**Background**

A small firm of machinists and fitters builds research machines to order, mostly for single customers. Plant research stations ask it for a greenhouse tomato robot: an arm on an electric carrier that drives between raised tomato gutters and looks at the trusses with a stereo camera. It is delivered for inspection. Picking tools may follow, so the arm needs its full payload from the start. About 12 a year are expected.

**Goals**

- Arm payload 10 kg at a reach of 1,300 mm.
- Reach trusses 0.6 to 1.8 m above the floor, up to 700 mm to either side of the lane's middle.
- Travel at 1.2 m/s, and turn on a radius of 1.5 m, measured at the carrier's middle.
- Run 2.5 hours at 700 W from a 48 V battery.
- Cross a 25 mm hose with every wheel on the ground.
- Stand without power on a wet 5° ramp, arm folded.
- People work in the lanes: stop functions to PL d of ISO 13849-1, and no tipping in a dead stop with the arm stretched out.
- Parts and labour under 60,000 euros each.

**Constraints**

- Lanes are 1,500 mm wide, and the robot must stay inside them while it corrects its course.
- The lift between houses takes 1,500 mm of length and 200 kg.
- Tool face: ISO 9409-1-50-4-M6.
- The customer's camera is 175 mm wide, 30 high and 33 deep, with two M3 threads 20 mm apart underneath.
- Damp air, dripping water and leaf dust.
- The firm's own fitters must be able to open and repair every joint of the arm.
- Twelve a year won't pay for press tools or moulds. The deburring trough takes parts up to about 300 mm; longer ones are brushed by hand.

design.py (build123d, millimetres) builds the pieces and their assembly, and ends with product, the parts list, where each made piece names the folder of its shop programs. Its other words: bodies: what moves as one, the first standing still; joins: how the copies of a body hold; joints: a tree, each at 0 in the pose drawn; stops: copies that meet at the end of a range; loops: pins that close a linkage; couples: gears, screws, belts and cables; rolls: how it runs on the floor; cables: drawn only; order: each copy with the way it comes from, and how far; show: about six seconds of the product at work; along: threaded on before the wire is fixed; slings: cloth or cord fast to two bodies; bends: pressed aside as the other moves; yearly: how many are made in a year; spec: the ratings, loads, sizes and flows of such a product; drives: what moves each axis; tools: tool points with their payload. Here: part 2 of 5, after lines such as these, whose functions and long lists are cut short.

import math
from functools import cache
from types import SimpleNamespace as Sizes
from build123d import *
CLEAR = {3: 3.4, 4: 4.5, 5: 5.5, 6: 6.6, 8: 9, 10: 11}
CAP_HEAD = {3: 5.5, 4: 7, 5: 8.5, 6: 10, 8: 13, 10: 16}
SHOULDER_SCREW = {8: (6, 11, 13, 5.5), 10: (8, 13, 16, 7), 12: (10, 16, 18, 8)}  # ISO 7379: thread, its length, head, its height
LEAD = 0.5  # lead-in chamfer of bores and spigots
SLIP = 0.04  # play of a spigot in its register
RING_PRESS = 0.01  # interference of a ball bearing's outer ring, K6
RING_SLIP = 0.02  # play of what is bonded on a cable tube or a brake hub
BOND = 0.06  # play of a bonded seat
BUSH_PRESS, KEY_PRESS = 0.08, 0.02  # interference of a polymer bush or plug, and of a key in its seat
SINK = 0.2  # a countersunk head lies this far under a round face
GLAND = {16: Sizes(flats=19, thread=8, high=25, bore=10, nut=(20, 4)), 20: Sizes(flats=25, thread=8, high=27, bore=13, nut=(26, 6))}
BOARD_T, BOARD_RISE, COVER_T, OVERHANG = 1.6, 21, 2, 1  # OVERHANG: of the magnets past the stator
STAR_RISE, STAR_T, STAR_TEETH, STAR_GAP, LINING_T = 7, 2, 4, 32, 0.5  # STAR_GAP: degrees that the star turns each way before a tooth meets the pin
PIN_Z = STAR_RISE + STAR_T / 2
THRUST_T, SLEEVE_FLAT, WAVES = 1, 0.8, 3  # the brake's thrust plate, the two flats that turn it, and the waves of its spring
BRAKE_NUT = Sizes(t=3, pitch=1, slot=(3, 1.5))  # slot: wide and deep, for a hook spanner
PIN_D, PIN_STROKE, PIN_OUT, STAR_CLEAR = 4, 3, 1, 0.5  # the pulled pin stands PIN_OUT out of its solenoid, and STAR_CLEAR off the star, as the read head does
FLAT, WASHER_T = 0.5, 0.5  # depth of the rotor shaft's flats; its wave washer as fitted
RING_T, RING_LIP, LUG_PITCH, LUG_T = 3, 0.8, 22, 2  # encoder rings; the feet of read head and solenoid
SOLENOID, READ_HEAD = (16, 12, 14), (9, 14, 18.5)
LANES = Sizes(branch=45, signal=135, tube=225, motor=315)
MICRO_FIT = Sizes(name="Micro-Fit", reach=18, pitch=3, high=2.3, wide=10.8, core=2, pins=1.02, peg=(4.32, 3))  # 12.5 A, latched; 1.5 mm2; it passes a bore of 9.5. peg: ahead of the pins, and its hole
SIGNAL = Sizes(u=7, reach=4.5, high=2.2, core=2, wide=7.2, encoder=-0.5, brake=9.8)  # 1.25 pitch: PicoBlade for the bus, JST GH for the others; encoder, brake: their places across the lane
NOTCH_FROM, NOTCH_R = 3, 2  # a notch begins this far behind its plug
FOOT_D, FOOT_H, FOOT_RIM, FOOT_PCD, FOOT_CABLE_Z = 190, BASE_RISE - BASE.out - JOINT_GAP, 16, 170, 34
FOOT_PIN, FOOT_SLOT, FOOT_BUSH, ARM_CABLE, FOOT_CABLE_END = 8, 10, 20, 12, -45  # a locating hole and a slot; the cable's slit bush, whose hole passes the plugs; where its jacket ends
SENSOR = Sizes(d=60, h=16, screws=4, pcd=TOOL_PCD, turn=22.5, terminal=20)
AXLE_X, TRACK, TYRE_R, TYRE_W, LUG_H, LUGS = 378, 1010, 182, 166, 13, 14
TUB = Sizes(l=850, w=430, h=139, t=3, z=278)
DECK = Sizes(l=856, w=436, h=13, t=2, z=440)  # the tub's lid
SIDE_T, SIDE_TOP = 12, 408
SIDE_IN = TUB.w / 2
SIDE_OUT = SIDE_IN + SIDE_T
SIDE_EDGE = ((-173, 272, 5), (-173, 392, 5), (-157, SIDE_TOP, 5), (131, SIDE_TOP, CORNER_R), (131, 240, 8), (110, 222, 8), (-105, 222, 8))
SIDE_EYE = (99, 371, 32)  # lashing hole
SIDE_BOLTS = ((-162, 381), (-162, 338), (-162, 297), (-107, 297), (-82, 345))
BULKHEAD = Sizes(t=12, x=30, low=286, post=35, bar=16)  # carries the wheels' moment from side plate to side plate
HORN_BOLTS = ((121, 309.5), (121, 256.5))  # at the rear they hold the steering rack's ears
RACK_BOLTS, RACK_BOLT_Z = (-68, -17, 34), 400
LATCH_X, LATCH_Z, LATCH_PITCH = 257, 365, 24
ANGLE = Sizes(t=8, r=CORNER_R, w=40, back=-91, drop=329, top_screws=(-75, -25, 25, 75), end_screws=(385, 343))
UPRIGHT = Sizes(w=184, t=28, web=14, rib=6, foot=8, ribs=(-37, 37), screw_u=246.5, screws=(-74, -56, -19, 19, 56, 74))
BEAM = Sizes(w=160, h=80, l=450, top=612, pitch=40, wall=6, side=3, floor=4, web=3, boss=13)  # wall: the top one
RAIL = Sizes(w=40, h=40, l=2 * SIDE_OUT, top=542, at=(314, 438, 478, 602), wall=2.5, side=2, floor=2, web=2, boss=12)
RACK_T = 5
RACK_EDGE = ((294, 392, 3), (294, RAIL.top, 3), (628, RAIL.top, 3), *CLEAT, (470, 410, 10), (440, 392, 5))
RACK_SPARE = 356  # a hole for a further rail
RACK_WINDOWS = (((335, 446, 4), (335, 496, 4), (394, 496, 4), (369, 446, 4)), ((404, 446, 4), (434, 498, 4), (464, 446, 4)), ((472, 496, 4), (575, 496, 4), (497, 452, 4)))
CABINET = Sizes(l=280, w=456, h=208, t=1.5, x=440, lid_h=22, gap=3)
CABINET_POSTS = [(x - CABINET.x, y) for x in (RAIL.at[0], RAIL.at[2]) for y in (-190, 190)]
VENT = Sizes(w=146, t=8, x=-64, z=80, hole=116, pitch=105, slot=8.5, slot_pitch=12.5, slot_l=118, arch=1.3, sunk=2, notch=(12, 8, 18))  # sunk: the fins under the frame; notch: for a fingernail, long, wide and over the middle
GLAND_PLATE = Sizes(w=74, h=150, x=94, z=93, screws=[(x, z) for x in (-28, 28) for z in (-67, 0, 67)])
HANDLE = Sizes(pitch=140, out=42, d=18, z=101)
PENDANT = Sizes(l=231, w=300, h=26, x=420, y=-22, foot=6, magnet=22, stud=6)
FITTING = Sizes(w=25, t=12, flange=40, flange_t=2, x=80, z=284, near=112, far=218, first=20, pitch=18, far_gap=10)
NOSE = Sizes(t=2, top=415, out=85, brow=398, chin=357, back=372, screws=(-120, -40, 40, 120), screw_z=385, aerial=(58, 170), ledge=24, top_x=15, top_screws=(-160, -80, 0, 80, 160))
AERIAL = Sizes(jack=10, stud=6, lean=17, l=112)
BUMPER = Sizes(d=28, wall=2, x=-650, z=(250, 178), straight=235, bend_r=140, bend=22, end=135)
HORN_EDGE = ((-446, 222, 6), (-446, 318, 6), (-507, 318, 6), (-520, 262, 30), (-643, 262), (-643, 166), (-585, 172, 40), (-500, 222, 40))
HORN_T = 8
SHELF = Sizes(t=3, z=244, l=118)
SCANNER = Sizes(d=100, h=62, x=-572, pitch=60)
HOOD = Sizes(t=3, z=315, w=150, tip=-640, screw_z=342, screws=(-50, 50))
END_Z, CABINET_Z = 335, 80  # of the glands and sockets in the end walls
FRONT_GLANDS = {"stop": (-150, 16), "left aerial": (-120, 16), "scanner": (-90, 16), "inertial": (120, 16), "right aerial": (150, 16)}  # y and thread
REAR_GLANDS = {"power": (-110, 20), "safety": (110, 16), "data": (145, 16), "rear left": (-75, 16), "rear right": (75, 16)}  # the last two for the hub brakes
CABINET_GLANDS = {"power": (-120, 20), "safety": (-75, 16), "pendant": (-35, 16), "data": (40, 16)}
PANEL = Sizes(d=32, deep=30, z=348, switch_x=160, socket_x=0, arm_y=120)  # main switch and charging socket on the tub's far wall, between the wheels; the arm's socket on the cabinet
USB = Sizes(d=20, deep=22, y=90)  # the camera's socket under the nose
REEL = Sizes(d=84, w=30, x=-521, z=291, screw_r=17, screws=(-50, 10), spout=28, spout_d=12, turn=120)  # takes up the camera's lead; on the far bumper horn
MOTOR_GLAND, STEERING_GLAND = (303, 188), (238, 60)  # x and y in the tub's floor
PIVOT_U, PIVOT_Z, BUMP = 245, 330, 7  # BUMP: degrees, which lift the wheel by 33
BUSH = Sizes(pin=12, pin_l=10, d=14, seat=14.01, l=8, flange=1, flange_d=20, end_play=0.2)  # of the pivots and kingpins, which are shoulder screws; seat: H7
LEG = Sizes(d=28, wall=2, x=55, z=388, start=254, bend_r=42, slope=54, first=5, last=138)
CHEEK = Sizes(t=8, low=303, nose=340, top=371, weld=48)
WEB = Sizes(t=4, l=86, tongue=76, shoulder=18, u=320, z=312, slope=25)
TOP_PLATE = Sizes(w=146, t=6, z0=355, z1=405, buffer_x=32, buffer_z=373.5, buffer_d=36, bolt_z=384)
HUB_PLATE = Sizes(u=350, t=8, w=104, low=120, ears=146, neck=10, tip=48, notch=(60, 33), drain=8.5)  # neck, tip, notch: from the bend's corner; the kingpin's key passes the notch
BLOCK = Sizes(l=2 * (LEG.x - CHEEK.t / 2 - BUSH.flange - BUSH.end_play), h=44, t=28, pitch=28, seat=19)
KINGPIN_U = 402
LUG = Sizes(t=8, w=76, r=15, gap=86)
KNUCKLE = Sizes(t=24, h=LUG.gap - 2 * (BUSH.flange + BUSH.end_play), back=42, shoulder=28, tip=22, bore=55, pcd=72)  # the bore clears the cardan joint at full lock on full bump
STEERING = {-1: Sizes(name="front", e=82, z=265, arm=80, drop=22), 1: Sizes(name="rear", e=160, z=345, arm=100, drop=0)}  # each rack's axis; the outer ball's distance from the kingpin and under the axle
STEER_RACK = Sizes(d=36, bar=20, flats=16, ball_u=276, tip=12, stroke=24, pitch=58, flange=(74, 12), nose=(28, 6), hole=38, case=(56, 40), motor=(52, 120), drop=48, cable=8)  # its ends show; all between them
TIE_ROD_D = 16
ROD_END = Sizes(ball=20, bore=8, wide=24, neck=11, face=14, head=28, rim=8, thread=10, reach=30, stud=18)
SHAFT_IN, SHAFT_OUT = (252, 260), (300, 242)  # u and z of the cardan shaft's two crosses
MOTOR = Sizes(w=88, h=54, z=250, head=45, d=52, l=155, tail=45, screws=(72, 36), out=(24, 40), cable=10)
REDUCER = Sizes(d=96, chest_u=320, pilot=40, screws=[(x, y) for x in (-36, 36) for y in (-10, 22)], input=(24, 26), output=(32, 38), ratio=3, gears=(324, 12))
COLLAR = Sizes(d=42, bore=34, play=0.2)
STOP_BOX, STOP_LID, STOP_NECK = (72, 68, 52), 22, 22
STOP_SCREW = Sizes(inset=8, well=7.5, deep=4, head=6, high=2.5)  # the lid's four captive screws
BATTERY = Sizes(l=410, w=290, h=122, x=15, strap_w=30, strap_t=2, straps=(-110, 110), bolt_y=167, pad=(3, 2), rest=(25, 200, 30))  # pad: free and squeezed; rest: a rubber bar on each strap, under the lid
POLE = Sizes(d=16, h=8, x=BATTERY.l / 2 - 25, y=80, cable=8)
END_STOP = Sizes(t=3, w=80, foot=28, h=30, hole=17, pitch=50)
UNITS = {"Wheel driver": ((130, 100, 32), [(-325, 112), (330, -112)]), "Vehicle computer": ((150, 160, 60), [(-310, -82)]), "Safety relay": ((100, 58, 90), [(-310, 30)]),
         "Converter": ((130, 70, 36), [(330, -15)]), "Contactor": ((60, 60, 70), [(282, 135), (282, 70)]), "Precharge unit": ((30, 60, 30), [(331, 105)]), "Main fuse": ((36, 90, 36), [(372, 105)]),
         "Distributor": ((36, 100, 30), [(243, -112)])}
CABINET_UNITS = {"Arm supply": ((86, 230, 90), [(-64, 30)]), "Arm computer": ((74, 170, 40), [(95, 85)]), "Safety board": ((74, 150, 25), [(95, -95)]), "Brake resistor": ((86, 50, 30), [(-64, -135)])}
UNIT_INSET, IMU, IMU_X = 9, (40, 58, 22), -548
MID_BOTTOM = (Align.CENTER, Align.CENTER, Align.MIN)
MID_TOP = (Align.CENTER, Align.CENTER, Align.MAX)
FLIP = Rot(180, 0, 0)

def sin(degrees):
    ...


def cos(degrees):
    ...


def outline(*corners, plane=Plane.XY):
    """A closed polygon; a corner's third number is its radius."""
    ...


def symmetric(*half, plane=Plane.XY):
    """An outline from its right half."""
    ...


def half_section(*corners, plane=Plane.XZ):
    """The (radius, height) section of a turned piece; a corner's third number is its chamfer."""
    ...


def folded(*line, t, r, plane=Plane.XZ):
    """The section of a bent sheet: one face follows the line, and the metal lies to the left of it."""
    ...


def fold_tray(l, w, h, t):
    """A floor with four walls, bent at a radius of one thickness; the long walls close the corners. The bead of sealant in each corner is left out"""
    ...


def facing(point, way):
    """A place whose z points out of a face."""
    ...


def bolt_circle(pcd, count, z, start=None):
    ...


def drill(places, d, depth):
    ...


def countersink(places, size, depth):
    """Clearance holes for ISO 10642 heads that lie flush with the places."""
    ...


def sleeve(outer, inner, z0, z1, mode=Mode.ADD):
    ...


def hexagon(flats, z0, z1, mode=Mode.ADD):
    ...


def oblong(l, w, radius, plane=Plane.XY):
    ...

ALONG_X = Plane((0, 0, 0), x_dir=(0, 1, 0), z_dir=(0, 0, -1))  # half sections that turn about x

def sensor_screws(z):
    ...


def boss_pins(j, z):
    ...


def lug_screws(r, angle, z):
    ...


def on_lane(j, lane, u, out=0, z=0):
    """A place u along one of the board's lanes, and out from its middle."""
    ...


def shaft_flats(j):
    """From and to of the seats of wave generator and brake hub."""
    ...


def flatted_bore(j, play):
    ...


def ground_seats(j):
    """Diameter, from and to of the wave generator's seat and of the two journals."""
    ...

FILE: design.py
def make_rotor_shaft(j, stock=0):
    """stock: what the grinder takes from the seats."""
    (wave_d, slot_top, shoulder), (journal_d, _, front), _ = ground_seats(j)
    bore, seat, barrel, wave, journal, collar = j.shaft_bore / 2, (j.seat_d - BOND) / 2, (j.rotor_bore - BOND) / 2, wave_d / 2 + stock, journal_d / 2 + stock, j.ball[0] / 2 + 1.3
    start, end, groove = j.stack_z - OVERHANG, j.stack_top + OVERHANG, j.clip.groove / 2
    with BuildPart() as shaft:
        revolve(half_section((bore, j.shaft_z), (seat, j.shaft_z, 0.3), (seat, j.clip_z), (groove, j.clip_z), (groove, slot_top), (wave, slot_top),
                             (wave, shoulder), (journal, shoulder, 0.2), (journal, front), (collar, front), (collar, front + 0.4),
                             (barrel + 2, front + 0.4), (barrel + 2, start), (barrel, start), (barrel, end, LEAD), (collar, end), (collar, j.rear_z),
                             (journal, j.rear_z), (journal, j.brake_z, 0.2), (seat, j.brake_z), (seat, j.shaft_top, 0.3), (bore, j.shaft_top)), Axis.Z)
        for low, high in shaft_flats(j):
            with Locations((seat - FLAT, 0, low)):
                Box(2 * FLAT, j.seat_d, high - low, align=(Align.MIN, Align.CENTER, Align.MIN), mode=Mode.SUBTRACT)
    return shaft.part


def make_shaft_clip(clip):
    """DIN 471, as it sits in its groove."""
    r = clip.groove / 2
    with BuildPart() as ring:
        with BuildSketch():
            with Locations((0, clip.back / 4)):
                Circle(r + 0.75 * clip.back)
            with Locations(*[at * Pos(0, -r - clip.lug / 2) for at in (Rot(0, 0, -18), Rot(0, 0, 18))]):
                Circle(clip.lug / 2 - 0.1)
                Circle(1, mode=Mode.SUBTRACT)  # for the pliers
            Circle(r, mode=Mode.SUBTRACT)
            Rectangle(0.36 * r, 2 * r, align=(Align.CENTER, Align.MAX), mode=Mode.SUBTRACT)
        extrude(amount=clip.t)
    return ring.part


def make_cable_tube(j):
    """Ground from stock tube; its hub, its ball bearing's inner ring and its encoder ring are bonded on it."""
    with BuildPart() as tube:
        sleeve(j.tube_d - SLIP, j.tube_bore, j.tube_z, j.tube_top)
    return tube.part


def hub_lead_in(j):
    """Clears the fillet at the shaft's shoulder."""
    with BuildPart() as cone:
        with Locations((0, 0, j.brake_z)):
            Cone(j.seat_d / 2 + 0.15, j.seat_d / 2 - FLAT, FLAT + 0.15, align=MID_BOTTOM)
    return cone.part


def make_brake_hub(j):
    """Fast on the rotor shaft. The star turns on its sleeve, whose two flats turn the thrust plate and whose thread takes the nut; its neck holds the cable tube's bearing inside, and the motor's encoder ring outside."""
    r, seat, top = j.sleeve_d / 2, (j.tube_ball[1] - RING_PRESS) / 2, j.ring_z + j.tube_ball[2]
    with BuildPart() as hub:
        revolve(half_section((0, j.brake_z), (r, j.brake_z, 0.7), (r, j.shaft_top), (j.lining_d / 2, j.shaft_top), (j.lining_d / 2, j.ring_z),
                             (j.neck_d / 2, j.ring_z), (j.neck_d / 2, top, 0.3), (seat, top, 0.3), (seat, j.ring_z), (0, j.ring_z)), Axis.Z)
        with Locations((0, -r, j.brake_z), (0, r, j.brake_z)):
            Box(j.sleeve_d, 2 * SLEEVE_FLAT, j.star_z - j.brake_z, align=MID_BOTTOM, mode=Mode.SUBTRACT)
        extrude(flatted_bore(j, 0), top, mode=Mode.SUBTRACT)
        add(hub_lead_in(j), mode=Mode.SUBTRACT)
    return hub.part


def make_brake_star(j):
    """Each flank lies parallel to the pin when it meets it, so no torque can push the pin out."""
    tip, apex = j.star_d / 2, -PIN_D / 2 / sin(STAR_GAP)
    with BuildPart() as star:
        with BuildSketch():
            Circle(tip)
            with PolarLocations(0, STAR_TEETH):
                add(outline((apex, 0), *[(apex + 2 * tip * cos(STAR_GAP), a * 2 * tip * sin(STAR_GAP)) for a in (-1, 1)]), mode=Mode.SUBTRACT)
            Circle(tip - PIN_STROKE)
            Circle(j.sleeve_d / 2 + 0.1, mode=Mode.SUBTRACT)
        extrude(amount=STAR_T)
    return star.part


def make_thrust_plate(j):
    """Slides on the sleeve's flats, and carries the second lining."""
    bore = j.sleeve_d + 0.2
    with BuildPart() as plate:
        Cylinder(j.lining_d / 2, THRUST_T, align=MID_BOTTOM)
        with BuildSketch():
            Circle(bore / 2)
            Rectangle(2 * bore, bore - 2 * SLEEVE_FLAT, mode=Mode.INTERSECT)
        extrude(amount=THRUST_T, mode=Mode.SUBTRACT)
    return plate.part


def make_wave_spring(j):
    """Its crests are drawn 0.1 into the nut and into the thrust plate."""
    swing = (j.spring.fitted - j.spring.t) / 2 + 0.1
    with BuildPart() as spring:
        with BuildLine():
            rims = [Spline(*[(d / 2 * cos(a), d / 2 * sin(a), swing * (1 + sin(WAVES * a)) - 0.1) for a in range(0, 360, 15)], periodic=True) for d in (j.sleeve_d + 1, j.spring.d)]
        add(Solid.extrude(Face.make_surface_from_curves(*[rim.edge() for rim in rims]), (0, 0, j.spring.t)))
    return spring.part


def make_brake_nut(j):
    wide, deep = BRAKE_NUT.slot
    with BuildPart() as nut:
        sleeve(j.nut_d, j.sleeve_d, 0, BRAKE_NUT.t)
        with PolarLocations(j.nut_d / 2, 4):
            Box(2 * deep, wide, BRAKE_NUT.t - 1, align=MID_BOTTOM, mode=Mode.SUBTRACT)
    return nut.part


def make_output_ring(j):
    """Its lip lies on the cable tube's end, z = 0, and covers that edge."""
    with BuildPart() as ring:
        revolve(half_section((j.tube_bore / 2, 0), ((j.tube_d + RING_SLIP) / 2, 0), ((j.tube_d + RING_SLIP) / 2, RING_LIP - RING_T, 0.3), (j.star_d / 2, RING_LIP - RING_T, 0.3), (j.star_d / 2, RING_LIP, 0.3),
                             (j.tube_bore / 2, RING_LIP, LEAD)), Axis.Z)
    return ring.part


def plug_end(j, plug):
    return j.pins_u + plug.reach


def data_out(plug):
    """The data socket lies outside of its power socket."""
    return (plug.wide + SIGNAL.wide) / 2


def pin_places(j, lane, plug, count):
    return [on_lane(j, lane, j.pins_u, (k - (count - 1) / 2) * plug.pitch) for k in range(count)]


def notches(j):
    """Lane, start, inner and outer edge of each notch."""
    branch, motor = j.branch_plug, j.motor_plug
    return [(LANES.branch, plug_end(j, branch) + NOTCH_FROM, -branch.pitch, data_out(branch) + 1.5), (LANES.motor, min(plug_end(j, motor) + NOTCH_FROM, j.leads_u + 5), -1.5 * motor.pitch, 1.5 * motor.pitch),
            (LANES.signal, SIGNAL.u + SIGNAL.reach + NOTCH_FROM, SIGNAL.encoder - 3, SIGNAL.brake + 2.5)]


def make_drive_board(j):
    with BuildPart() as board:
        Cylinder(j.board_d / 2, BOARD_T, align=MID_BOTTOM)
        Hole(j.grommet[0] / 2)
        for lane, start, inner, outer in notches(j):
            extrude(outline((start, -inner, NOTCH_R), (start, -outer, NOTCH_R), (j.r, -outer), (j.r, -inner), plane=Plane(on_lane(j, lane, 0))), BOARD_T, dir=(0, 0, 1), mode=Mode.SUBTRACT)
        drill(bolt_circle(j.post_pcd, 4, BOARD_T), 3.2, BOARD_T)
        for lane, plug, count in ((LANES.branch, j.branch_plug, 2), (LANES.tube, j.tube_plug, 2), (LANES.motor, j.motor_plug, 3)):
            drill([Pos(0, 0, BOARD_T) * at for at in pin_places(j, lane, plug, count)], plug.pins, BOARD_T)
            if plug is MICRO_FIT:
                drill([on_lane(j, lane, j.pins_u + plug.peg[0], 0, BOARD_T)], plug.peg[1], BOARD_T)
    return board.part


def make_grommet(hole, bore):
    r, rim = (hole + BUSH_PRESS) / 2, hole / 2 + 1
    with BuildPart() as grommet:
        revolve(half_section((bore / 2, -2, 0.8), (rim, -2, 0.8), (rim, 0), (r, 0), (r, BOARD_T), (rim, BOARD_T), (rim, BOARD_T + 2, 0.8), (bore / 2, BOARD_T + 2, 0.8)), Axis.Z)
    return grommet.part


def make_circular_spline(j):
    with BuildPart() as ring:
        revolve(half_section((0.501 * j.pitch_d, j.spline_z), (j.spline_d / 2, j.spline_z, 0.6), (j.spline_d / 2, j.spline_top, 0.6), (0.501 * j.pitch_d, j.spline_top)), Axis.Z)  # fine teeth drawn smooth
        drill(bolt_circle(j.spline_pcd, 12, j.spline_top, 0), CLEAR[j.spline_screws[0]], j.spline_w)
    return ring.part


def make_flexspline(j):
    r, t, low, (boss, bore, high) = 0.4965 * j.pitch_d, 0.012 * j.pitch_d, j.cup_z, j.boss
    with BuildPart() as cup:
        revolve(half_section((bore / 2, low), (boss / 2, low), (boss / 2, low + t / 2), (r - t / 2, low + t / 2, 3 * t), (r - t / 2, j.spline_z - t), (r, j.spline_z), (r, j.spline_top - 0.3), (r - 1.5 * t, j.spline_top - 0.3),
                             (r - 1.5 * t, low + 1.5 * t, 2.5 * t), (boss / 2, low + 1.5 * t), (boss / 2, low + high), (bore / 2, low + high)), Axis.Z)
        drill(bolt_circle(j.boss_pcd, j.boss_screws[2], low + high), CLEAR[j.boss_screws[0]], high)
        drill(boss_pins(j, low + high), j.boss_pins[0] + 0.02, high)
    return cup.part


def make_wave_generator(j):
    r, race, top = 0.475 * j.pitch_d, 0.41 * j.pitch_d, j.spline_top - 0.3
    with BuildPart() as plug:
        revolve(half_section((0, j.spline_z), (r, j.spline_z, LEAD), (r, top), (race + 1.2, top), (race + 1.2, top - 2), (race - 1.2, top - 2), (race - 1.2, top), (0, top)), Axis.Z)  # oval cam and thin bearing drawn round
        extrude(flatted_bore(j, 0), top, mode=Mode.SUBTRACT)
    return plug.part


def make_stator(j):
    with BuildPart() as stack:
        sleeve(j.stator_d, j.gap_d, j.stack_z, j.stack_top)
        with Locations(*bolt_circle(j.gap_d, 18, j.stack_z)):
            Box(2.4, 1.2, j.stack, align=MID_BOTTOM, mode=Mode.SUBTRACT)  # slot mouths
    return stack.part


def make_windings(j):
    outer, inner = j.stator_d / 2 - 2.2, j.gap_d / 2 + 1.3
    with BuildPart() as coils:
        for z, way in ((j.stack_z, -1), (j.stack_top, 1)):
            revolve(half_section((inner, z), (outer, z), (outer, z + way * j.winding, 1.2), (inner, z + way * j.winding, 1.2)), Axis.Z)
    return coils.part


def make_rotor(j):
    with BuildPart() as rotor:
        sleeve(j.gap_d - 1.2, j.rotor_bore, j.stack_z - OVERHANG, j.stack_top + OVERHANG)
        with Locations(*bolt_circle(j.gap_d - 1.2, 20, j.stack_z - OVERHANG)):
            Box(4, 0.5, j.stack + 2 * OVERHANG, align=MID_BOTTOM, mode=Mode.SUBTRACT)  # between the magnets
    return rotor.part


def make_ring(outer, inner, width, edge=0.3):
    """A bearing ring, seal, bush, washer, spacer or encoder ring, standing on z = 0; balls, rollers and lips are left out"""
    with BuildPart() as ring:
        revolve(half_section((inner / 2, 0), (outer / 2, 0, edge), (outer / 2, width, edge), (inner / 2, width)), Axis.Z)
    return ring.part


def make_read_head():
    """Reads both encoder rings."""
    with BuildPart() as head:
        with Locations((-PIN_OUT, 0, 0)):
            Box(*READ_HEAD, align=(Align.MIN, Align.CENTER, Align.MIN))
        Box(7, LUG_PITCH + 7, LUG_T, align=MID_BOTTOM)
        drill(lug_screws(0, 0, LUG_T), CLEAR[3], LUG_T)
    return head.part


def make_solenoid_frame():
    """The pin points to -x, at the brake star."""
    l, w, h = SOLENOID
    with BuildPart() as frame:
        Box(l, w, h, align=(Align.MIN, Align.CENTER, Align.MIN))
        Box(7, LUG_PITCH + 7, LUG_T, align=MID_BOTTOM)
        drill(lug_screws(0, 0, LUG_T), CLEAR[3], LUG_T)
        drill([facing((0, 0, PIN_Z), (-1, 0, 0))], PIN_D + 0.1, l - 2)
    return frame.part


def make_brake_pin():
    with BuildPart() as pin:
        revolve(half_section((0, -PIN_OUT), (PIN_D / 2, -PIN_OUT, 0.2), (PIN_D / 2, SOLENOID[0] - 2), (0, SOLENOID[0] - 2), plane=ALONG_X), Axis.X)
    return pin.part


def make_standoff(size, flats, length, stud):
    with BuildPart() as post:
        hexagon(flats, 0, length)
        Cylinder(size / 2, stud, align=MID_TOP)
        drill([Pos(0, 0, length)], size, 2.5 * size)
    return post.part


def make_force_sensor():
    """Its base is the upper half, with the terminal; the gauged spokes to the lower half lie inside"""
    r, waist = SENSOR.d / 2, SENSOR.h / 2
    with BuildPart() as sensor:
        revolve(half_section((0, 0), (r, 0, 0.3), (r, waist - 0.3), (r - 1, waist - 0.3), (r - 1, waist + 0.3), (r, waist + 0.3), (r, SENSOR.h, 0.3), (SENSOR.terminal / 2, SENSOR.h),
                             (SENSOR.terminal / 2, SENSOR.h + 4, LEAD), (0, SENSOR.h + 4)), Axis.Z)
        drill(sensor_threads(), 4, 7)
    return sensor.part


def sensor_threads():
    return sensor_screws(SENSOR.h) + [at * FLIP for at in sensor_screws(0)]


def make_tool_socket():
    with BuildPart() as socket:
        revolve(half_section((0, -10), (4, -10), (4, 0), (5.5, 0), (5.5, 2.5, 0.4), (3, 2.5), (3, -2), (0, -2)), Axis.Z)
    return socket.part


# ---- Carrier: tub, side plates, pedestal, rack
TUB_FLOOR = TUB.z + TUB.t
BULKHEAD_SCREWS, BLOCK_SCREWS = (tuple((x, PIVOT_Z + a * BLOCK.pitch / 2) for a in (-1, 1)) for x in (BULKHEAD.x, -BULKHEAD.x))  # all four hold the pivot block
MOTOR_SCREWS = tuple((a * MOTOR.screws[0] / 2, MOTOR.z + b * MOTOR.screws[1] / 2) for a in (-1, 1) for b in (-1, 1))
CORNERS = {"front left": (-1, -1), "front right": (-1, 1), "rear left": (1, -1), "rear right": (1, 1)}  # signs of x and y


def on_side(end, side, x, z, u=SIDE_OUT):
    """A place on a side plate: x runs from the axle toward that end of the carrier."""
    return facing((end * (AXLE_X + x), side * u, z), (0, side, 0))


def on_end(end, y, z, out=0):
    return facing((end * (TUB.l / 2 + out), y, z), (end, 0, 0))


def under_floor(end, side, at):
    return facing((end * at[0], side * at[1], TUB.z), (0, 0, -1))


def steering_screws(s):
    return tuple((s.e, s.z + a * STEER_RACK.pitch / 2) for a in (-1, 1))


def on_far_wall(x):
    return facing((x, SIDE_IN, PANEL.z), (0, 1, 0))


def on_back(y):
    """On the cabinet's rear wall."""
    return facing((CABINET.l / 2, y, CABINET_Z), (1, 0, 0))


def unit_screws(size):
    return [Pos(a * (size[0] / 2 - UNIT_INSET), a * (size[1] / 2 - UNIT_INSET), 0) * FLIP for a in (-1, 1)]


def under(units, z):
    return [Pos(x, y, z) * at for size, places in units.values() for x, y in places for at in unit_screws(size)]


def strap_bolts(z):
    return [Pos(BATTERY.x + x, y, z) for x in BATTERY.straps for y in (-BATTERY.bolt_y, BATTERY.bolt_y)]


def end_stop_places(z):
    return [Pos(BATTERY.x, 0, z) * Rot(0, 0, turn) * Pos(BATTERY.l / 2 + 0.5, 0, 0) for turn in (0, 180)]


def end_stop_holes():
    return [Pos(END_STOP.hole, a * END_STOP.pitch / 2, 0) for a in (-1, 1)]


def end_stop_bolts(z):
    return [at * hole for at in end_stop_places(z) for hole in end_stop_holes()]


def fitting_screws(side):
    """Seen from inside the tub."""
    return [facing((x, side * (SIDE_IN - TUB.t), FITTING.z + FITTING.first + k * FITTING.pitch), (0, -side, 0)) for x in (-FITTING.x, FITTING.x) for k in (0, 4)]


def make_tub():
    with BuildPart() as tub:
        fold_tray(TUB.l, TUB.w, TUB.h, TUB.t)
        down = Pos(0, 0, -TUB.z)
        for end, side in CORNERS.values():
            drill([down * on_side(end, side, x, z, SIDE_IN) for x, z in SIDE_BOLTS + BULKHEAD_SCREWS], CLEAR[6], TUB.t)
            drill([down * under_floor(end, side, MOTOR_GLAND)], 20.2, TUB.t)
        for way in (-1, 1):
            drill([down * on_end(way, y, NOSE.screw_z) for y in NOSE.screws], CLEAR[5], TUB.t)
            for y, size in (REAR_GLANDS if way > 0 else FRONT_GLANDS).values():
                drill([down * on_end(way, y, END_Z)], size + 0.2, TUB.t)
            drill([down * at for at in fitting_screws(way)], CLEAR[4], TUB.t)
            drill([down * under_floor(way, 1, STEERING_GLAND)], 16.2, TUB.t)
        drill([down * on_end(-1, y, HOOD.screw_z) for y in HOOD.screws], CLEAR[5], TUB.t)
        drill(under(UNITS, 0), CLEAR[4], TUB.t)
        drill(strap_bolts(TUB.t) + end_stop_bolts(TUB.t), CLEAR[6], TUB.t)
        drill([down * on_far_wall(x) for x in (PANEL.switch_x, PANEL.socket_x)], PANEL.d + 0.3, TUB.t)
        drill([down * on_end(-1, USB.y, END_Z)], USB.d + 0.3, TUB.t)
    return tub.part


def make_bulkhead():
    """x runs across the tub, y up; cables and glands pass through the window."""
    w, inner = SIDE_IN - TUB.t, SIDE_IN - TUB.t - BULKHEAD.post
    low, high = BULKHEAD.low + BULKHEAD.bar + 4, SIDE_TOP - BULKHEAD.bar
    with BuildPart() as frame:
        extrude(outline((-w, BULKHEAD.low, 3), (w, BULKHEAD.low, 3), (w, SIDE_TOP, 3), (-w, SIDE_TOP, 3)), BULKHEAD.t, dir=(0, 0, 1))
        extrude(outline((-inner, low, 20), (inner, low, 20), (inner, high, 20), (-inner, high, 20)), BULKHEAD.t, dir=(0, 0, 1), mode=Mode.SUBTRACT)
        drill([facing((side * w, z, BULKHEAD.t / 2), (side, 0, 0)) for side in (-1, 1) for x, z in BULKHEAD_SCREWS], 6, 15)
    return frame.part

def make_panel_unit(size, top):
    """A switch with its key, or a socket with its cap or its cable's plug; the barrel goes through the wall."""
    r = size.d / 2
    with BuildPart() as unit:
        revolve(half_section((0, -size.deep), (r, -size.deep, 1), (r, 0), (r + 4, 0), (r + 4, 3, 0.5), (r - 1, 3), (r - 1, 12, 1), (0, 12)), Axis.Z)
        if top == "key":
            extrude(oblong(40, 8, 3, Plane.XY.offset(12)), 16)
        if top == "plug":
            revolve(half_section((0, 12), (r - 2, 12), (r - 2, size.d), (r / 2, plug_top(size)), (0, plug_top(size))), Axis.Z)
    return unit.part


def plug_top(size):
    return size.d + 12


def catch_screws(z):
    return [Pos(end * LATCH_X + x, side * (DECK.w / 2 - 21), z) for end, side in CORNERS.values() for x in (-6, 6)]


def make_deck():
    """Drawn upside down."""
    with BuildPart() as deck:
        fold_tray(DECK.l, DECK.w, DECK.h, DECK.t)
        drill(catch_screws(DECK.t), CLEAR[4], DECK.t)
    return deck.part


def make_gasket(l, w, high, wide, wall):
    """An edge seal whose lip lies inside the wall. It is drawn as the lid squeezes it"""
    with BuildPart() as gasket:
        extrude(oblong(l, w, 2), high)
        extrude(oblong(l - 2 * wall, w - 2 * wall, 2), -6)
        extrude(oblong(l - 2 * wide, w - 2 * wide, 2, Plane.XY.offset(-6)), high + 6, mode=Mode.SUBTRACT)
    return gasket.part


def make_side_plate():
    def face(points):
        return [Pos(x, z, SIDE_T) for x, z in points]

    with BuildPart() as plate:
        extrude(outline(*SIDE_EDGE), SIDE_T, dir=(0, 0, 1))
        drill(face([SIDE_EYE[:2]]), SIDE_EYE[2], SIDE_T)
        drill(face(SIDE_BOLTS + BULKHEAD_SCREWS + MOTOR_SCREWS + steering_screws(STEERING[-1])), CLEAR[6], SIDE_T)
        drill(face(HORN_BOLTS), CLEAR[8], SIDE_T)
        drill(face((x, RACK_BOLT_Z) for x in RACK_BOLTS), 5, SIDE_T)
        drill(face((LATCH_X - AXLE_X, LATCH_Z + a * LATCH_PITCH / 2) for a in (-1, 1)), 4, SIDE_T)
        drill(face([*BLOCK_SCREWS, (0, TOP_PLATE.bolt_z)]), 6, SIDE_T)
        drill(face((a * TOP_PLATE.buffer_x, TOP_PLATE.buffer_z) for a in (-1, 1)), 8, SIDE_T)
        drill(face([(0, SHAFT_IN[1])]), COLLAR.d, SIDE_T)
        drill(face([(STEERING[-1].e, STEERING[-1].z)]), STEER_RACK.hole, SIDE_T)
        drill([facing((x, SIDE_TOP, SIDE_T / 2), (0, 1, 0)) for x in ANGLE.top_screws], 5, 13)
        drill([facing((SIDE_EDGE[3][0], z, SIDE_T / 2), (1, 0, 0)) for z in ANGLE.end_screws], 6, 16)
    return plate.part


NOSE_FALL = (NOSE.top - NOSE.brow) / NOSE.out


def nose_slope(x, y):
    """On the nose's sloping top; x runs from the tub's end wall outward."""
    return facing((x, y, NOSE.top - NOSE_FALL * x), (NOSE_FALL, 0, 1))


def nose_screws():
    return [nose_slope(NOSE.top_x, y) for y in NOSE.top_screws]


def aerial_places():
    return [nose_slope(NOSE.aerial[0], a * NOSE.aerial[1]) for a in (-1, 1)]


def make_nose(aerials):
    with BuildPart() as nose:
        extrude(folded((NOSE.out, NOSE.chin), (NOSE.out, NOSE.brow), (1, NOSE.top - NOSE_FALL), t=NOSE.t, r=NOSE.t), SIDE_IN - 1, both=True)
        drill(nose_screws(), CLEAR[4], NOSE.t)
        if aerials:
            drill(aerial_places(), AERIAL.jack + 0.2, NOSE.t)
    return nose.part


def make_nose_angle():
    """Screwed to the tub's end wall; the nose lies on its ledge"""
    top = NOSE.top - NOSE.t * math.hypot(1, NOSE_FALL)
    with BuildPart() as angle:
        extrude(folded((NOSE.ledge, top - NOSE_FALL * NOSE.ledge), (0, top), (0, NOSE.back), t=NOSE.t, r=NOSE.t), NOSE.top_screws[-1] + 20, both=True)
        drill(nose_screws(), CLEAR[4], 2 * NOSE.t + 1)
        drill([facing((0, y, NOSE.screw_z), (-1, 0, 0)) for y in NOSE.screws], CLEAR[5], NOSE.t)
    return angle.part


def make_aerial_jack():
    with BuildPart() as jack:
        hexagon(14, 0, 3)
        revolve(half_section((0, -10), (AERIAL.jack / 2, -10, LEAD), (AERIAL.jack / 2, 0), (AERIAL.stud / 2, 0), (AERIAL.stud / 2, 9, LEAD), (0, 9)), Axis.Z)
    return jack.part


def make_aerial():
    """Screwed on its jack by hand."""
    with BuildPart() as aerial:
        revolve(half_section((0, 3), (6, 3), (6, 16, 1), (0, 16)), Axis.Z)
        with Locations(Pos(0, 0, 12) * Rot(0, AERIAL.lean, 0)):
            Cone(5, 3.5, AERIAL.l, align=MID_BOTTOM)
        drill([Pos(0, 0, 3) * FLIP], AERIAL.stud, 7)
    return aerial.part


def make_fitting(length):
    with BuildPart() as bar:
        Box(FITTING.w, FITTING.t, length, align=MID_BOTTOM)
        with Locations((0, (FITTING.flange_t - FITTING.t) / 2, 0)):
            Box(FITTING.flange, FITTING.flange_t, length, align=MID_BOTTOM)
        drill([facing((0, FITTING.t / 2, z), (0, 1, 0)) for z in range(FITTING.first, length - 10, FITTING.pitch)], 4, FITTING.t)
    return bar.part


CATCH_T, BAIL_D, LATCH_HINGE = 1.2, 3.5, 24
HOOK_Y, HOOK_Z = DECK.z - 7 - LATCH_Z, DECK.w / 2 - SIDE_OUT + CATCH_T + BAIL_D / 2 + 0.1  # the bail's top bar, from the latch's middle


def make_latch():
    """y runs up, z out of the side plate; the bail leans in over that plate's edge. Lever and bail are drawn shut, as one piece"""
    half = [(8, -14, 8), (19, -14, 8), (19, SIDE_TOP - LATCH_Z + 1, 3.5), (15, HOOK_Y, HOOK_Z)]
    with BuildPart() as latch:
        extrude(outline((-28, 0), (30, 0), (30, 9, 3), (10, 15, 10), (-22, 15, 5), (-28, 9), plane=Plane.YZ), 11, both=True)
        with BuildLine() as bail:
            FilletPolyline(*half, *[(-x, y, z) for x, y, z in half[::-1]], radius=3)
        with BuildSketch(Plane(bail.line @ 0, z_dir=bail.line % 0)):
            Circle(BAIL_D / 2)
        sweep(path=bail.line)
        with Locations(Pos(0, LATCH_HINGE, 6) * Rot(0, 90, 0)):
            Cylinder(3, 26)  # the lever's hinge pin
        holes = [Pos(0, y, 15) for y in (-LATCH_PITCH / 2, LATCH_PITCH / 2)]
        drill(holes, 8.4, 13)
        drill(holes, CLEAR[4], 15)
    return latch.part


def make_catch_plate():
    """Its hook stays inside the pedestal's uprights, so that the lid slides out between them."""
    lid, top, seat, lip, t = DECK.w / 2 - SIDE_OUT, DECK.z - LATCH_Z, HOOK_Y - BAIL_D / 2, HOOK_Z + BAIL_D / 2 + 0.1, CATCH_T
    with BuildPart() as catch:
        extrude(outline((top, lid - 28), (top + t, lid - 28), (top + t, lid + t, t), (seat, lid + t), (seat, lip), (seat + 4, lip), (seat + 4, lip + t), (seat - t, lip + t, t),
                        (seat - t, lid, t), (top, lid), plane=Plane.YZ), 11, both=True)
        drill([facing((x, top + t, lid - 21), (0, 1, 0)) for x in (-6, 6)], CLEAR[4], t)
    return catch.part


def make_pedestal_angle(side):
    """x runs from the axle to the front; y = 0 lies over the middle of the side plate, and the angle overhangs toward side."""
    tip = SIDE_EDGE[3][0]
    with BuildPart() as angle:
        extrude(folded((ANGLE.back, SIDE_TOP), (tip, SIDE_TOP), (tip, ANGLE.drop), t=ANGLE.t, r=ANGLE.r, plane=Plane.XZ.offset(SIDE_T / 2)), ANGLE.w, dir=(0, 1, 0))
        countersink([Pos(x, 0, SIDE_TOP + ANGLE.t - SINK) for x in ANGLE.top_screws], 5, ANGLE.t)
        drill([Pos(x, UPRIGHT.screw_u - SIDE_IN - SIDE_T / 2, SIDE_TOP + ANGLE.t) for x in UPRIGHT.screws], 6, ANGLE.t)
        drill([facing((tip + ANGLE.t, 0, z), (1, 0, 0)) for z in ANGLE.end_screws], CLEAR[6], ANGLE.t)
        if side < 0:
            mirror(about=Plane.XZ, mode=Mode.REPLACE)
    return angle.part


UPRIGHT_H = BEAM.top - SIDE_TOP - ANGLE.t
BEAM_CORES = [(a * BEAM.pitch / 2, b * BEAM.pitch / 2) for a in (-3, -1, 1, 3) for b in (-1, 1)]


def upright_pockets():
    edges = [-UPRIGHT.w / 2 + UPRIGHT.rib / 2, *UPRIGHT.ribs, UPRIGHT.w / 2 - UPRIGHT.rib / 2]
    return [(a + UPRIGHT.rib / 2, b - UPRIGHT.rib / 2) for a, b in zip(edges, edges[1:])]


def make_upright():
    """Lies on its inner face; y runs up."""
    with BuildPart() as upright:
        Box(UPRIGHT.w, UPRIGHT_H, UPRIGHT.t, align=(Align.CENTER, Align.MIN, Align.MIN))
        for a, b in upright_pockets():
            extrude(outline((a, UPRIGHT.foot, 5.5), (b, UPRIGHT.foot, 5.5), (b, UPRIGHT_H), (a, UPRIGHT_H), plane=Plane.XY.offset(UPRIGHT.web)), UPRIGHT.t, dir=(0, 0, 1), mode=Mode.SUBTRACT)
        drill([Pos(x, UPRIGHT_H - BEAM.h / 2 + y, UPRIGHT.web) for x, y in BEAM_CORES], CLEAR[8], UPRIGHT.web)
        drill([facing((x, 0, UPRIGHT.screw_u - BEAM.l / 2), (0, -1, 0)) for x in UPRIGHT.screws], CLEAR[6], UPRIGHT.foot)
    return upright.part


def profile(p, cores, tapped):
    """The section of a light extrusion: a box with a web through each row of screw channels. At the x of tapped, the web is thick under the top wall, for screws from above"""
    with BuildSketch() as section:
        RectangleRounded(p.w, p.h, 3)
        with Locations((0, (p.floor - p.wall) / 2)):
            Rectangle(p.w - 2 * p.side, p.h - p.wall - p.floor, mode=Mode.SUBTRACT)
        with Locations(*{(x, 0) for x, y in cores}):
            Rectangle(p.web, p.h)
        with Locations(*[(x, p.h / 2) for x in tapped]):
            Rectangle(p.boss, p.h / 2 - cores[-1][1], align=(Align.CENTER, Align.MAX))
        with Locations(*cores):
            Rectangle(p.boss, p.boss)
            Circle(3.4, mode=Mode.SUBTRACT)
    return section.sketch


def make_beam():
    """Runs along z; y is up."""
    with BuildPart() as beam:
        extrude(profile(BEAM, BEAM_CORES, (BEAM_CORES[0][0], BEAM_CORES[-1][0])), BEAM.l / 2, both=True)
        drill([turn * Pos(x, y, BEAM.l / 2) for turn in (Pos(), FLIP) for x, y in BEAM_CORES], 8, 20)
        top = Pos(0, BEAM.h / 2, 0) * Rot(-90, 0, 0)
        drill([top * at for at in bolt_circle(FOOT_PCD, 4, 0)], 8, 20)
        drill([top * at for at in bolt_circle(FOOT_PCD, 2, 0, 90)], FOOT_PIN - 0.02, BEAM.wall)
    return beam.part


def make_rail():
    with BuildPart() as rail:
        extrude(profile(RAIL, [(0, 0)], [0]), RAIL.l / 2, both=True)
        drill([turn * Pos(0, 0, RAIL.l / 2) for turn in (Pos(), FLIP)], 8, 19)
        drill([facing((0, RAIL.w / 2, y), (0, 1, 0)) for x, y in CABINET_POSTS[:2]], 6, 13)
    return rail.part


def make_rack_plate():
    with BuildPart() as plate:
        extrude(outline(*RACK_EDGE), RACK_T, dir=(0, 0, 1))
        for window in RACK_WINDOWS:
            extrude(outline(*window), RACK_T, dir=(0, 0, 1), mode=Mode.SUBTRACT)
        drill([Pos(x, RAIL.top - RAIL.w / 2, RACK_T) for x in (*RAIL.at, RACK_SPARE)], CLEAR[8], RACK_T)
        drill([Pos(AXLE_X + x, RACK_BOLT_Z, RACK_T) for x in RACK_BOLTS], CLEAR[5], RACK_T)
    return plate.part


def make_battery_strap():
    w, foot, high = BATTERY.w / 2 + 2.5, BATTERY.bolt_y + 13, BATTERY.h + BATTERY.pad[1]
    with BuildPart() as strap:
        extrude(folded((-foot, 0), (-w, 0), (-w, high), (w, high), (w, 0), (foot, 0), t=BATTERY.strap_t, r=BATTERY.strap_t, plane=Plane.YZ), BATTERY.strap_w / 2, both=True)
        drill([Pos(0, y, BATTERY.strap_t) for y in (-BATTERY.bolt_y, BATTERY.bolt_y)], CLEAR[6], BATTERY.strap_t)
    return strap.part


def make_strap_pad():
    with BuildPart() as pad:
        Box(BATTERY.strap_w - 5, BATTERY.w - 30, BATTERY.pad[0], align=MID_TOP)
    return pad.part


def make_lid_rest():
    with BuildPart() as rest:
        Box(*BATTERY.rest, align=MID_BOTTOM)
    return rest.part


def make_end_stop():
    with BuildPart() as stop:
        extrude(folded((0, END_STOP.h), (0, 0), (END_STOP.foot, 0), t=END_STOP.t, r=END_STOP.t), END_STOP.w / 2, both=True)
        drill([Pos(0, 0, END_STOP.t) * at for at in end_stop_holes()], CLEAR[6], END_STOP.t)
    return stop.part


def make_battery():
    with BuildPart() as battery:
        extrude(oblong(BATTERY.l, BATTERY.w, 8), BATTERY.h)
        with Locations(*poles()):
            Cylinder(POLE.d / 2, POLE.h, align=MID_BOTTOM)
    return battery.part


def poles():
    return [Pos(POLE.x, y, BATTERY.h) for y in (POLE.y, -POLE.y)]


def make_pole_cap():
    """Covers pole and lug; the cable leaves along x."""
    r, h = POLE.d / 2 + 4, POLE.h + 7
    with BuildPart() as cap:
        revolve(outline((0, 0), (r, 0), (r, h, 3), (0, h), plane=Plane.XZ), Axis.Z)
        extrude(oblong(POLE.cable + 5, h - 2, 3, Plane.YZ.shift_origin((0, 0, h / 2 - 1))), 2 * r)
        drill([FLIP], POLE.d - 0.4, POLE.h + 4)
        drill([facing((2 * r, 0, h / 2 - 1), (1, 0, 0))], POLE.cable + 0.4, 2 * r)
    return cap.part


def make_unit(l, w, h):
    """A boxed electric unit with cooling ribs, a terminal strip on top and two tapped feet."""
    with BuildPart() as unit:
        extrude(oblong(l, w, 2), h)
        if min(l, w) > 60:
            with Locations((-10, 0, h)):
                with GridLocations(0, 12, 1, int(w / 12) - 1):
                    Box(l - 40, 6, 8, mode=Mode.SUBTRACT)
        with Locations((l / 2 - 9, 0, h)):
            Box(12, 0.7 * w, 6, align=MID_BOTTOM)
        drill(unit_screws((l, w)), 4, 9)
    return unit.part


# ---- Bumper and scanner
def bumper_path():
    with BuildLine() as path:
        middle = Line((0, -BUMPER.straight), (0, BUMPER.straight))
        for at, way, turn in ((middle @ 1, (0, 1), -BUMPER.bend), (middle @ 0, (0, -1), BUMPER.bend)):
            arc = JernArc(at, way, BUMPER.bend_r, turn)
            Line(arc @ 1, arc @ 1 + (arc % 1) * BUMPER.end)
    return Wire(path.edges())


def bent_tube(path, d, wall):
    with BuildPart() as tube:
        with BuildSketch(Plane(path @ 0, z_dir=path % 0)):
            Circle(d / 2)
            Circle(d / 2 - wall, mode=Mode.SUBTRACT)
        sweep(path=path)
    return tube.part


def make_bumper_tube():
    return bent_tube(bumper_path(), BUMPER.d, BUMPER.wall)


def make_tube_plug():
    with BuildPart() as plug:
        ribs = BUMPER.d / 2 - BUMPER.wall + BUSH_PRESS / 2  # its ribs stand 0.5 higher and fold over; drawn as fitted
        revolve(half_section((0, -11), (ribs, -11, 1), (ribs, 0), (BUMPER.d / 2, 0), (BUMPER.d / 2, 4, 1.5), (0, 4)), Axis.Z)
    return plug.part


def make_horn():
    with BuildPart() as horn:
        extrude(outline(*HORN_EDGE), HORN_T, dir=(0, 0, 1))
        drill([Pos(BUMPER.x, z, HORN_T) for z in BUMPER.z], BUMPER.d, HORN_T)
        drill([Pos(-AXLE_X - x, z, HORN_T) for x, z in HORN_BOLTS], 8, HORN_T)
        drill([Pos(-AXLE_X - x, z, HORN_T) for x, z in steering_screws(STEERING[-1])], CLEAR[6], HORN_T)
        with BuildSketch():
            with Locations((STEER_RACK.hole / 2 - AXLE_X - STEERING[-1].e, STEERING[-1].z)):
                SlotCenterToCenter(STEER_RACK.hole, STEER_RACK.hole)  # the steering rack slides in from behind
        extrude(amount=HORN_T, mode=Mode.SUBTRACT)
        drill([Pos(REEL.x, REEL.z, 0) * at for at in reel_screws(HORN_T)], 4, HORN_T)
    return horn.part


def reel_screws(z):
    return [Rot(0, 0, angle) * Pos(REEL.screw_r, 0, z) for angle in REEL.screws]


def reel_spout():
    return Rot(0, 0, REEL.turn) * facing((REEL.d / 2 + REEL.spout, 0, REEL.w / 2), (1, 0, 0))


def make_reel():
    """The case, screwed on through its hub; drum, spring and the wound lead lie inside"""
    with BuildPart() as reel:
        revolve(outline((0, 0), (REEL.d / 2, 0, 2), (REEL.d / 2, REEL.w, 5), (0, REEL.w), plane=Plane.XZ), Axis.Z)
        with Locations(reel_spout()):
            Cylinder(REEL.spout_d / 2, REEL.spout + 2, align=MID_TOP)
        drill(reel_screws(REEL.w), CLEAR[4], REEL.w)
    return reel.part


def make_shelf():
    with BuildPart() as shelf:
        Box(SHELF.l, 2 * (SIDE_IN - HORN_T), SHELF.t, align=MID_BOTTOM)
        drill(bolt_circle(SCANNER.pitch, 4, SHELF.t), CLEAR[5], SHELF.t)
    return shelf.part


def make_scanner():
    r = SCANNER.d / 2
    with BuildPart() as scanner:
        revolve(half_section((0, 0), (r, 0, 1), (r, 16, 1), (r - 2, 16), (r - 4, 50), (r, 50, 1), (r, SCANNER.h, 3), (0, SCANNER.h)), Axis.Z)
        drill([at * FLIP for at in bolt_circle(SCANNER.pitch, 4, 0)], 5, 9)
    return scanner.part


def make_hood():
    wall = -TUB.l / 2
    with BuildPart() as hood:
        extrude(folded((HOOD.tip, HOOD.z), (wall, HOOD.z), (wall, HOOD.screw_z + 12), t=HOOD.t, r=HOOD.t), HOOD.w / 2, both=True)
        fillet(hood.edges().filter_by(Axis.Z).group_by(Axis.X)[0], HOOD.w / 2 - 15)
        drill([on_end(-1, y, HOOD.screw_z, HOOD.t) for y in HOOD.screws], CLEAR[5], HOOD.t)
        drill([Pos(IMU_X, 0, HOOD.z) * at for at in unit_screws(IMU)], CLEAR[4], HOOD.t)
    return hood.part


# ---- Controller cabinet
def on_cabinet(side, x, z, out=0):
    return facing((x, side * (CABINET.w / 2 + out), z), (0, side, 0))


def vent_screws(side, out=0):
    return [on_cabinet(side, VENT.x + a * VENT.pitch / 2, VENT.z + b * VENT.pitch / 2, out) for a in (-1, 1) for b in (-1, 1)]


def gland_plate_screws(out=0):
    return [on_cabinet(-1, GLAND_PLATE.x + x, GLAND_PLATE.z + z, out) for x, z in GLAND_PLATE.screws]


def handle_screws():
    return [facing((CABINET.t - CABINET.l / 2, y, HANDLE.z), (1, 0, 0)) for y in (-HANDLE.pitch / 2, HANDLE.pitch / 2)]


def make_cabinet():
    with BuildPart() as cabinet:
        fold_tray(CABINET.l, CABINET.w, CABINET.h, CABINET.t)
        for side in (-1, 1):
            drill([on_cabinet(side, VENT.x, VENT.z)], VENT.hole, CABINET.t)
            drill(vent_screws(side), CLEAR[4], CABINET.t)
        extrude(oblong(GLAND_PLATE.w - 34, GLAND_PLATE.h - 34, 4, Plane.XZ.offset(CABINET.w / 2).shift_origin((GLAND_PLATE.x, -CABINET.w / 2, GLAND_PLATE.z))), -CABINET.t, mode=Mode.SUBTRACT)
        drill(gland_plate_screws(), CLEAR[4], CABINET.t)
        drill(handle_screws(), CLEAR[6], CABINET.t)
        for y, size in CABINET_GLANDS.values():
            drill([on_back(y)], size + 0.2, CABINET.t)
        drill([on_back(PANEL.arm_y)], PANEL.d + 0.3, CABINET.t)
        drill([Pos(x, y, CABINET.t) for x, y in CABINET_POSTS], CLEAR[6], CABINET.t)
        drill(under(CABINET_UNITS, 0), CLEAR[4], CABINET.t)
    return cabinet.part


def make_cabinet_lid():
    """Drawn upside down."""
    with BuildPart() as lid:
        fold_tray(CABINET.l, CABINET.w, CABINET.lid_h, CABINET.t)
        drill([Pos(x, y, CABINET.t) for x, y in CABINET_POSTS], CLEAR[6], CABINET.t)
    return lid.part


def make_gland_plate():
    with BuildPart() as plate:
        extrude(oblong(GLAND_PLATE.w, GLAND_PLATE.h, 4), CABINET.t)
        drill([Pos(x, z, CABINET.t) for x, z in GLAND_PLATE.screws], CLEAR[4], CABINET.t)
    return plate.part


def vent_corners(z):
    return [Pos(a * VENT.pitch / 2, b * VENT.pitch / 2, z) for a in (-1, 1) for b in (-1, 1)]


def make_vent():
    with BuildPart() as vent:
        extrude(oblong(VENT.w, VENT.w, 4), VENT.t)
        chamfer(vent.faces().sort_by(Axis.Z)[-1].edges(), 1.5)
        for k in range(-4, 5):
            with Locations((VENT.slot_pitch * k, 0, 0)):
                Box(VENT.slot, VENT.slot_l - VENT.arch * k * k, VENT.t, align=MID_BOTTOM, mode=Mode.SUBTRACT)
        tops = [(VENT.slot_pitch * k + a * VENT.slot / 2, (VENT.slot_l - VENT.arch * k * k) / 2) for k in range(-4, 5) for a in (-1, 1)]
        extrude(outline(*tops, *[(x, -y) for x, y in tops[::-1]], plane=Plane.XY.offset(VENT.t)), VENT.sunk, dir=(0, 0, -1), mode=Mode.SUBTRACT)  # the arched window
        extrude(oblong(2 * VENT.notch[0], VENT.notch[1], 3, Plane((-VENT.w / 2, VENT.notch[2], VENT.t))), -VENT.sunk, mode=Mode.SUBTRACT)
        Box(VENT.w - 10, VENT.w - 10, 1, align=MID_BOTTOM)  # the filter's frame
        drill([Pos(0, 0, 1)], VENT.hole, 1)
        drill([at * FLIP for at in vent_corners(0)], 4, 6)
    return vent.part


def make_fan():
    with BuildPart() as fan:
        extrude(oblong(120, 120, 6), 25)
        sleeve(116, 44, 3, 25, Mode.SUBTRACT)
        for k in range(4):
            extrude(outline(*[(r * cos(90 * k + a), r * sin(90 * k + a)) for r, a in ((23, 10), (57, 4), (57, 86), (23, 80))]), 3, dir=(0, 0, 1), mode=Mode.SUBTRACT)
        with Locations(*[at * Rot(50, 0, 0) for at in bolt_circle(76, 7, 14)]):
            Box(36, 22, 1.2)  # blades
        drill(vent_corners(25), CLEAR[4], 25)
    return fan.part


def make_handle():
    half, top = HANDLE.pitch / 2, HANDLE.out - HANDLE.d / 2
    with BuildPart() as handle:
        with BuildLine(Plane.XZ) as bow:
            FilletPolyline((-half, 0), (-half, top), (half, top), (half, 0), radius=12)
        with BuildSketch(Plane.XY.shift_origin((-half, 0, 0))):
            Circle(HANDLE.d / 2)
        sweep(path=bow.line)
        drill([Pos(x, 0, 0) * FLIP for x in (-half, half)], 6, 12)
    return handle.part


PENDANT_STOP = Pos(-68, 3, PENDANT.foot + PENDANT.h)


def pendant_feet():
    return [Pos(a * (PENDANT.l / 2 - 40), b * (PENDANT.w / 2 - 40), PENDANT.foot) * FLIP for a in (-1, 1) for b in (-1, 1)]


def make_pot_magnet():
    with BuildPart() as magnet:
        revolve(half_section((0, -PENDANT.stud), (2, -PENDANT.stud, 0.4), (2, 0), (PENDANT.magnet / 2, 0, 1), (PENDANT.magnet / 2, PENDANT.foot), (0, PENDANT.foot)), Axis.Z)
    return magnet.part


def make_pendant():
    top = PENDANT.foot + PENDANT.h
    with BuildPart() as pendant:
        loft([oblong(PENDANT.l - 30, PENDANT.w - 30, 20, Plane.XY.offset(PENDANT.foot)), oblong(PENDANT.l, PENDANT.w, 30, Plane.XY.offset(top - 8)), oblong(PENDANT.l, PENDANT.w, 30, Plane.XY.offset(top))], ruled=True)
        fillet(pendant.faces().sort_by(Axis.Z)[-1].edges(), 4)
        extrude(oblong(150, 250, 3, Plane((28, 0, top))), -1, mode=Mode.SUBTRACT)  # screen
        drill(pendant_feet(), 4, PENDANT.stud + 2)
    return pendant.part


def make_mushroom(d, stem):
    with BuildPart() as button:
        revolve(outline((0, 0), (0.3 * d, 0), (0.3 * d, stem), (d / 2, stem + 2), (d / 2, stem + 9, 3), (0.2 * d, stem + 12), (0, stem + 12), plane=Plane.XZ), Axis.Z)
    return button.part


def make_stop_box():
    l, w, h = STOP_BOX
    with BuildPart() as box:
        extrude(oblong(l, w, 5), h - STOP_LID)
        drill(unit_screws(STOP_BOX), 4, 9)
    return box.part


def make_stop_lid():
    with BuildPart() as lid:
        extrude(oblong(*STOP_BOX[:2], 5), STOP_LID)
        fillet(lid.faces().sort_by(Axis.Z)[-1].edges(), 2)
        Cylinder(14, STOP_LID + STOP_NECK, align=MID_BOTTOM)
        s = STOP_SCREW
        with GridLocations(STOP_BOX[0] - 2 * s.inset, STOP_BOX[1] - 2 * s.inset, 2, 2):
            with Locations((0, 0, STOP_LID - s.deep)):
                Cylinder(s.well / 2, s.deep, align=MID_BOTTOM, mode=Mode.SUBTRACT)
                Cylinder(s.head / 2, s.high, align=MID_BOTTOM)
            with Locations((0, 0, STOP_LID - s.deep + s.high)):
                Box(s.head - 1, 1, 1, align=MID_TOP, mode=Mode.SUBTRACT)
    return lid.part


def make_gland(size):
    g, r = GLAND[size], size / 2
    with BuildPart() as gland:
        hexagon(g.flats, 0, 3.5)
        revolve(half_section((0, -g.thread), (r, -g.thread), (r, 0), (r - 0.4, 0), (r - 0.4, 5.5), (r + 2.6, 5.5), (r + 2.6, g.high - 6), (r - 0.4, g.high), (0, g.high)), Axis.Z)
        drill([Pos(0, 0, g.high)], g.bore, g.high + g.thread)
    return gland.part


def make_cable_clip():
    """A P-clip round the arm's cable, which runs along y; its screw stands on the origin."""
    r = ARM_CABLE / 2
    with BuildPart() as clip:
        with BuildSketch(Plane.XZ):
            with Locations((-r - 7, r + 1.5)):
                Circle(r + 1.5)
            Polygon((-r - 7, 0), (6, 0), (6, 3), (-r - 7, 3), align=None)
            with Locations((-r - 7, r + 1.5)):
                Circle(r + 0.1, mode=Mode.SUBTRACT)
        extrude(amount=6, both=True)
        drill([Pos(0, 0, 3)], CLEAR[4], 3)
    return clip.part


# ---- Swing arm. Flat pieces lie in (u, z); turned ones have u as their z.
LEG_KNEE = (LEG.start + LEG.first + LEG.bend_r * sin(LEG.slope), LEG.z - LEG.bend_r * (1 - cos(LEG.slope)))


def along_leg(s, out=0):
    """(u, z) at s along the sloping tube, and out from its middle."""
    return LEG_KNEE[0] + s * cos(LEG.slope) + out * sin(LEG.slope), LEG_KNEE[1] - s * sin(LEG.slope) + out * cos(LEG.slope)


def make_leg_tube():
    with BuildLine() as path:
        Line((LEG.start, LEG.z), (LEG.start + LEG.first, LEG.z))
        JernArc((LEG.start + LEG.first, LEG.z), (1, 0), LEG.bend_r, -LEG.slope)
        Line(LEG_KNEE, along_leg(LEG.last))
    return bent_tube(Wire(path.edges()), LEG.d, LEG.wall)


def make_cheek():
    """The round cheek that carries the pivot; its nose lies flat on the side plate at full bump."""
    high, low = ((PIVOT_U + (SIDE_OUT - PIVOT_U + (z - PIVOT_Z) * sin(BUMP)) / cos(BUMP), z) for z in (CHEEK.top, CHEEK.nose))
    with BuildPart() as cheek:
        extrude(outline(low, (SIDE_OUT + 3, CHEEK.low, 32), (292, CHEEK.low, 36), along_leg(CHEEK.weld, -LEG.d / 2), along_leg(0, -LEG.d / 2), (270, CHEEK.top), (*high, 20)), CHEEK.t, dir=(0, 0, 1))
        drill([Pos(PIVOT_U, PIVOT_Z, CHEEK.t)], BUSH.seat, CHEEK.t)
    return cheek.part


def make_top_plate():
    """Closes the tubes' upper ends; its foot lies between the cheeks."""
    half = [(LEG.x - CHEEK.t / 2, TOP_PLATE.z0), (LEG.x - CHEEK.t / 2, CHEEK.top), (TOP_PLATE.w / 2, CHEEK.top, 8), (TOP_PLATE.w / 2, TOP_PLATE.z1, 8)]
    with BuildPart() as plate:
        extrude(symmetric(*half), TOP_PLATE.t, dir=(0, 0, 1))
        drill([Pos(0, TOP_PLATE.bolt_z, TOP_PLATE.t)], 11, TOP_PLATE.t)
    return plate.part


def make_web():
    """Welded between the cheeks; its tongue runs out between the tubes."""
    w, tongue, l = LEG.x - CHEEK.t / 2, WEB.tongue / 2, WEB.l / 2
    with BuildPart() as web:
        extrude(symmetric((tongue, -l, 4), (tongue, WEB.shoulder, 3), (w, WEB.shoulder), (w, l)), WEB.t, dir=(0, 0, -1))
        drill([at * FLIP for at in unit_screws(STOP_BOX)], CLEAR[4], WEB.t)
    return web.part


def make_hub_plate():
    """Stands upright between reducer and knuckle; its two ears are bent square to the tubes' ends."""
    p = HUB_PLATE
    tube = (along_leg(LEG.last)[0] - p.u) / sin(LEG.slope)  # from the bend's corner to the tubes' axes
    corner, w, notch = along_leg(LEG.last, -tube), p.ears / 2, p.notch[0] / 2
    ears = Plane((0, corner[1], p.u), x_dir=(1, 0, 0), z_dir=(0, -sin(LEG.slope), cos(LEG.slope)))
    with BuildPart() as plate:
        extrude(folded(along_leg(LEG.last, p.neck - tube), corner, (p.u, p.low), t=p.t, r=p.t, plane=Plane.ZY), p.w / 2, both=True)
        fillet(plate.edges().filter_by(Axis.Z).group_by(Axis.Y)[0], 12)
        extrude(symmetric((p.w / 2, p.neck), (w, 2 * p.neck, 10), (w, p.tip, 12), (notch, p.tip, 6), (notch, p.notch[1], 6), plane=ears), p.t, dir=ears.z_dir)
        drill([Location(ears) * Pos(x, tube, p.t) for x in (-LEG.x, LEG.x)], p.drain, p.t)
        drill([Pos(0, TYRE_R, p.u + p.t)], REDUCER.pilot + 0.3, p.t)
        drill(reducer_screws(p.u + p.t), CLEAR[6], p.t)
    return plate.part


def make_lug():
    """Holds one kingpin, which stands on the origin; y runs outward."""
    with BuildPart() as lug:
        extrude(symmetric((LUG.w / 2, HUB_PLATE.u + HUB_PLATE.t - KINGPIN_U), (LUG.r - 4, LUG.r, LUG.r)), LUG.t, dir=(0, 0, 1))
        drill([Pos(0, 0, LUG.t)], BUSH.seat, LUG.t)
    return lug.part


def make_pivot_block():
    """Lies on the side plate between the cheeks, with a pivot pin screwed into each end."""
    size, thread = SHOULDER_SCREW[BUSH.pin][:2]
    holes = [Pos(x, z - PIVOT_Z, BLOCK.t) for x, z in BULKHEAD_SCREWS + BLOCK_SCREWS]
    with BuildPart() as block:
        extrude(oblong(BLOCK.l, BLOCK.h, 4), BLOCK.t)
        drill(holes, CLEAR[6], BLOCK.t)
        drill(holes, CAP_HEAD[6] + 1, BLOCK.t - BLOCK.seat)
        drill([facing((a * BLOCK.l / 2, 0, PIVOT_U - SIDE_OUT), (a, 0, 0)) for a in (-1, 1)], size, thread + 4)
    return block.part


def make_pivot_bush():
    bore, seat, rim = BUSH.pin / 2 + 0.03, (BUSH.d + BUSH_PRESS) / 2, BUSH.flange_d / 2
    with BuildPart() as bush:
        revolve(half_section((bore, -BUSH.l), (seat, -BUSH.l, 0.3), (seat, 0), (rim, 0), (rim, BUSH.flange), (bore, BUSH.flange)), Axis.Z)
    return bush.part


def make_buffer():
    """Drawn as the rebound screw preloads it"""
    r, high = TOP_PLATE.buffer_d / 2, LEG.start - TOP_PLATE.t - SIDE_OUT + 0.5
    with BuildPart() as buffer:
        revolve(outline((0, -10), (4, -10), (4, 0), (r, 0), (r, high, 4), (0, high), plane=Plane.XZ), Axis.Z)
    return buffer.part


# ---- Steering
def make_knuckle(s):
    """Turns between the lugs about its y; x runs along its arm. Both faces are alike, so it serves left and right."""
    h, tip, half = KNUCKLE.h / 2, s.arm - ROD_END.wide / 2, KNUCKLE.t / 2
    with BuildPart() as knuckle:
        extrude(outline((-KNUCKLE.back, -h, 18), (KNUCKLE.shoulder, -h, 12), (tip, -s.drop - KNUCKLE.tip / 2, 3), (tip, KNUCKLE.tip / 2 - s.drop, 3), (KNUCKLE.shoulder, h, 12), (-KNUCKLE.back, h, 18)), half, both=True)
        Hole(KNUCKLE.bore / 2)
        chamfer([edge for edge in knuckle.edges().filter_by(GeomType.CIRCLE) if edge.is_closed], LEAD)
        drill(bolt_circle(KNUCKLE.pcd, 4, half), 6, KNUCKLE.t)
        drill([facing((0, a * h, 0), (0, a, 0)) for a in (-1, 1)], SHOULDER_SCREW[BUSH.pin][0], h / 2)
        drill([facing((tip, -s.drop, 0), (1, 0, 0))], ROD_END.bore, 20)
    return knuckle.part

def steering_balls(s):
    """(e, z, u) of the tie rod's ball on the rack and of that on the knuckle."""
    return Vector(s.e - (STEER_RACK.flats + ROD_END.wide) / 2, s.z, STEER_RACK.ball_u), Vector(s.arm, TYRE_R - s.drop, KINGPIN_U)


def tie_rod_length(s):
    inner, outer = steering_balls(s)
    return (outer - inner).length - 2 * ROD_END.reach


def make_tie_rod(s):
    with BuildPart() as rod:
        Cylinder(TIE_ROD_D / 2, tie_rod_length(s))
        drill([turn * Pos(0, 0, tie_rod_length(s) / 2) for turn in (Pos(), FLIP)], ROD_END.thread, ROD_END.stud + 5)
    return rod.part
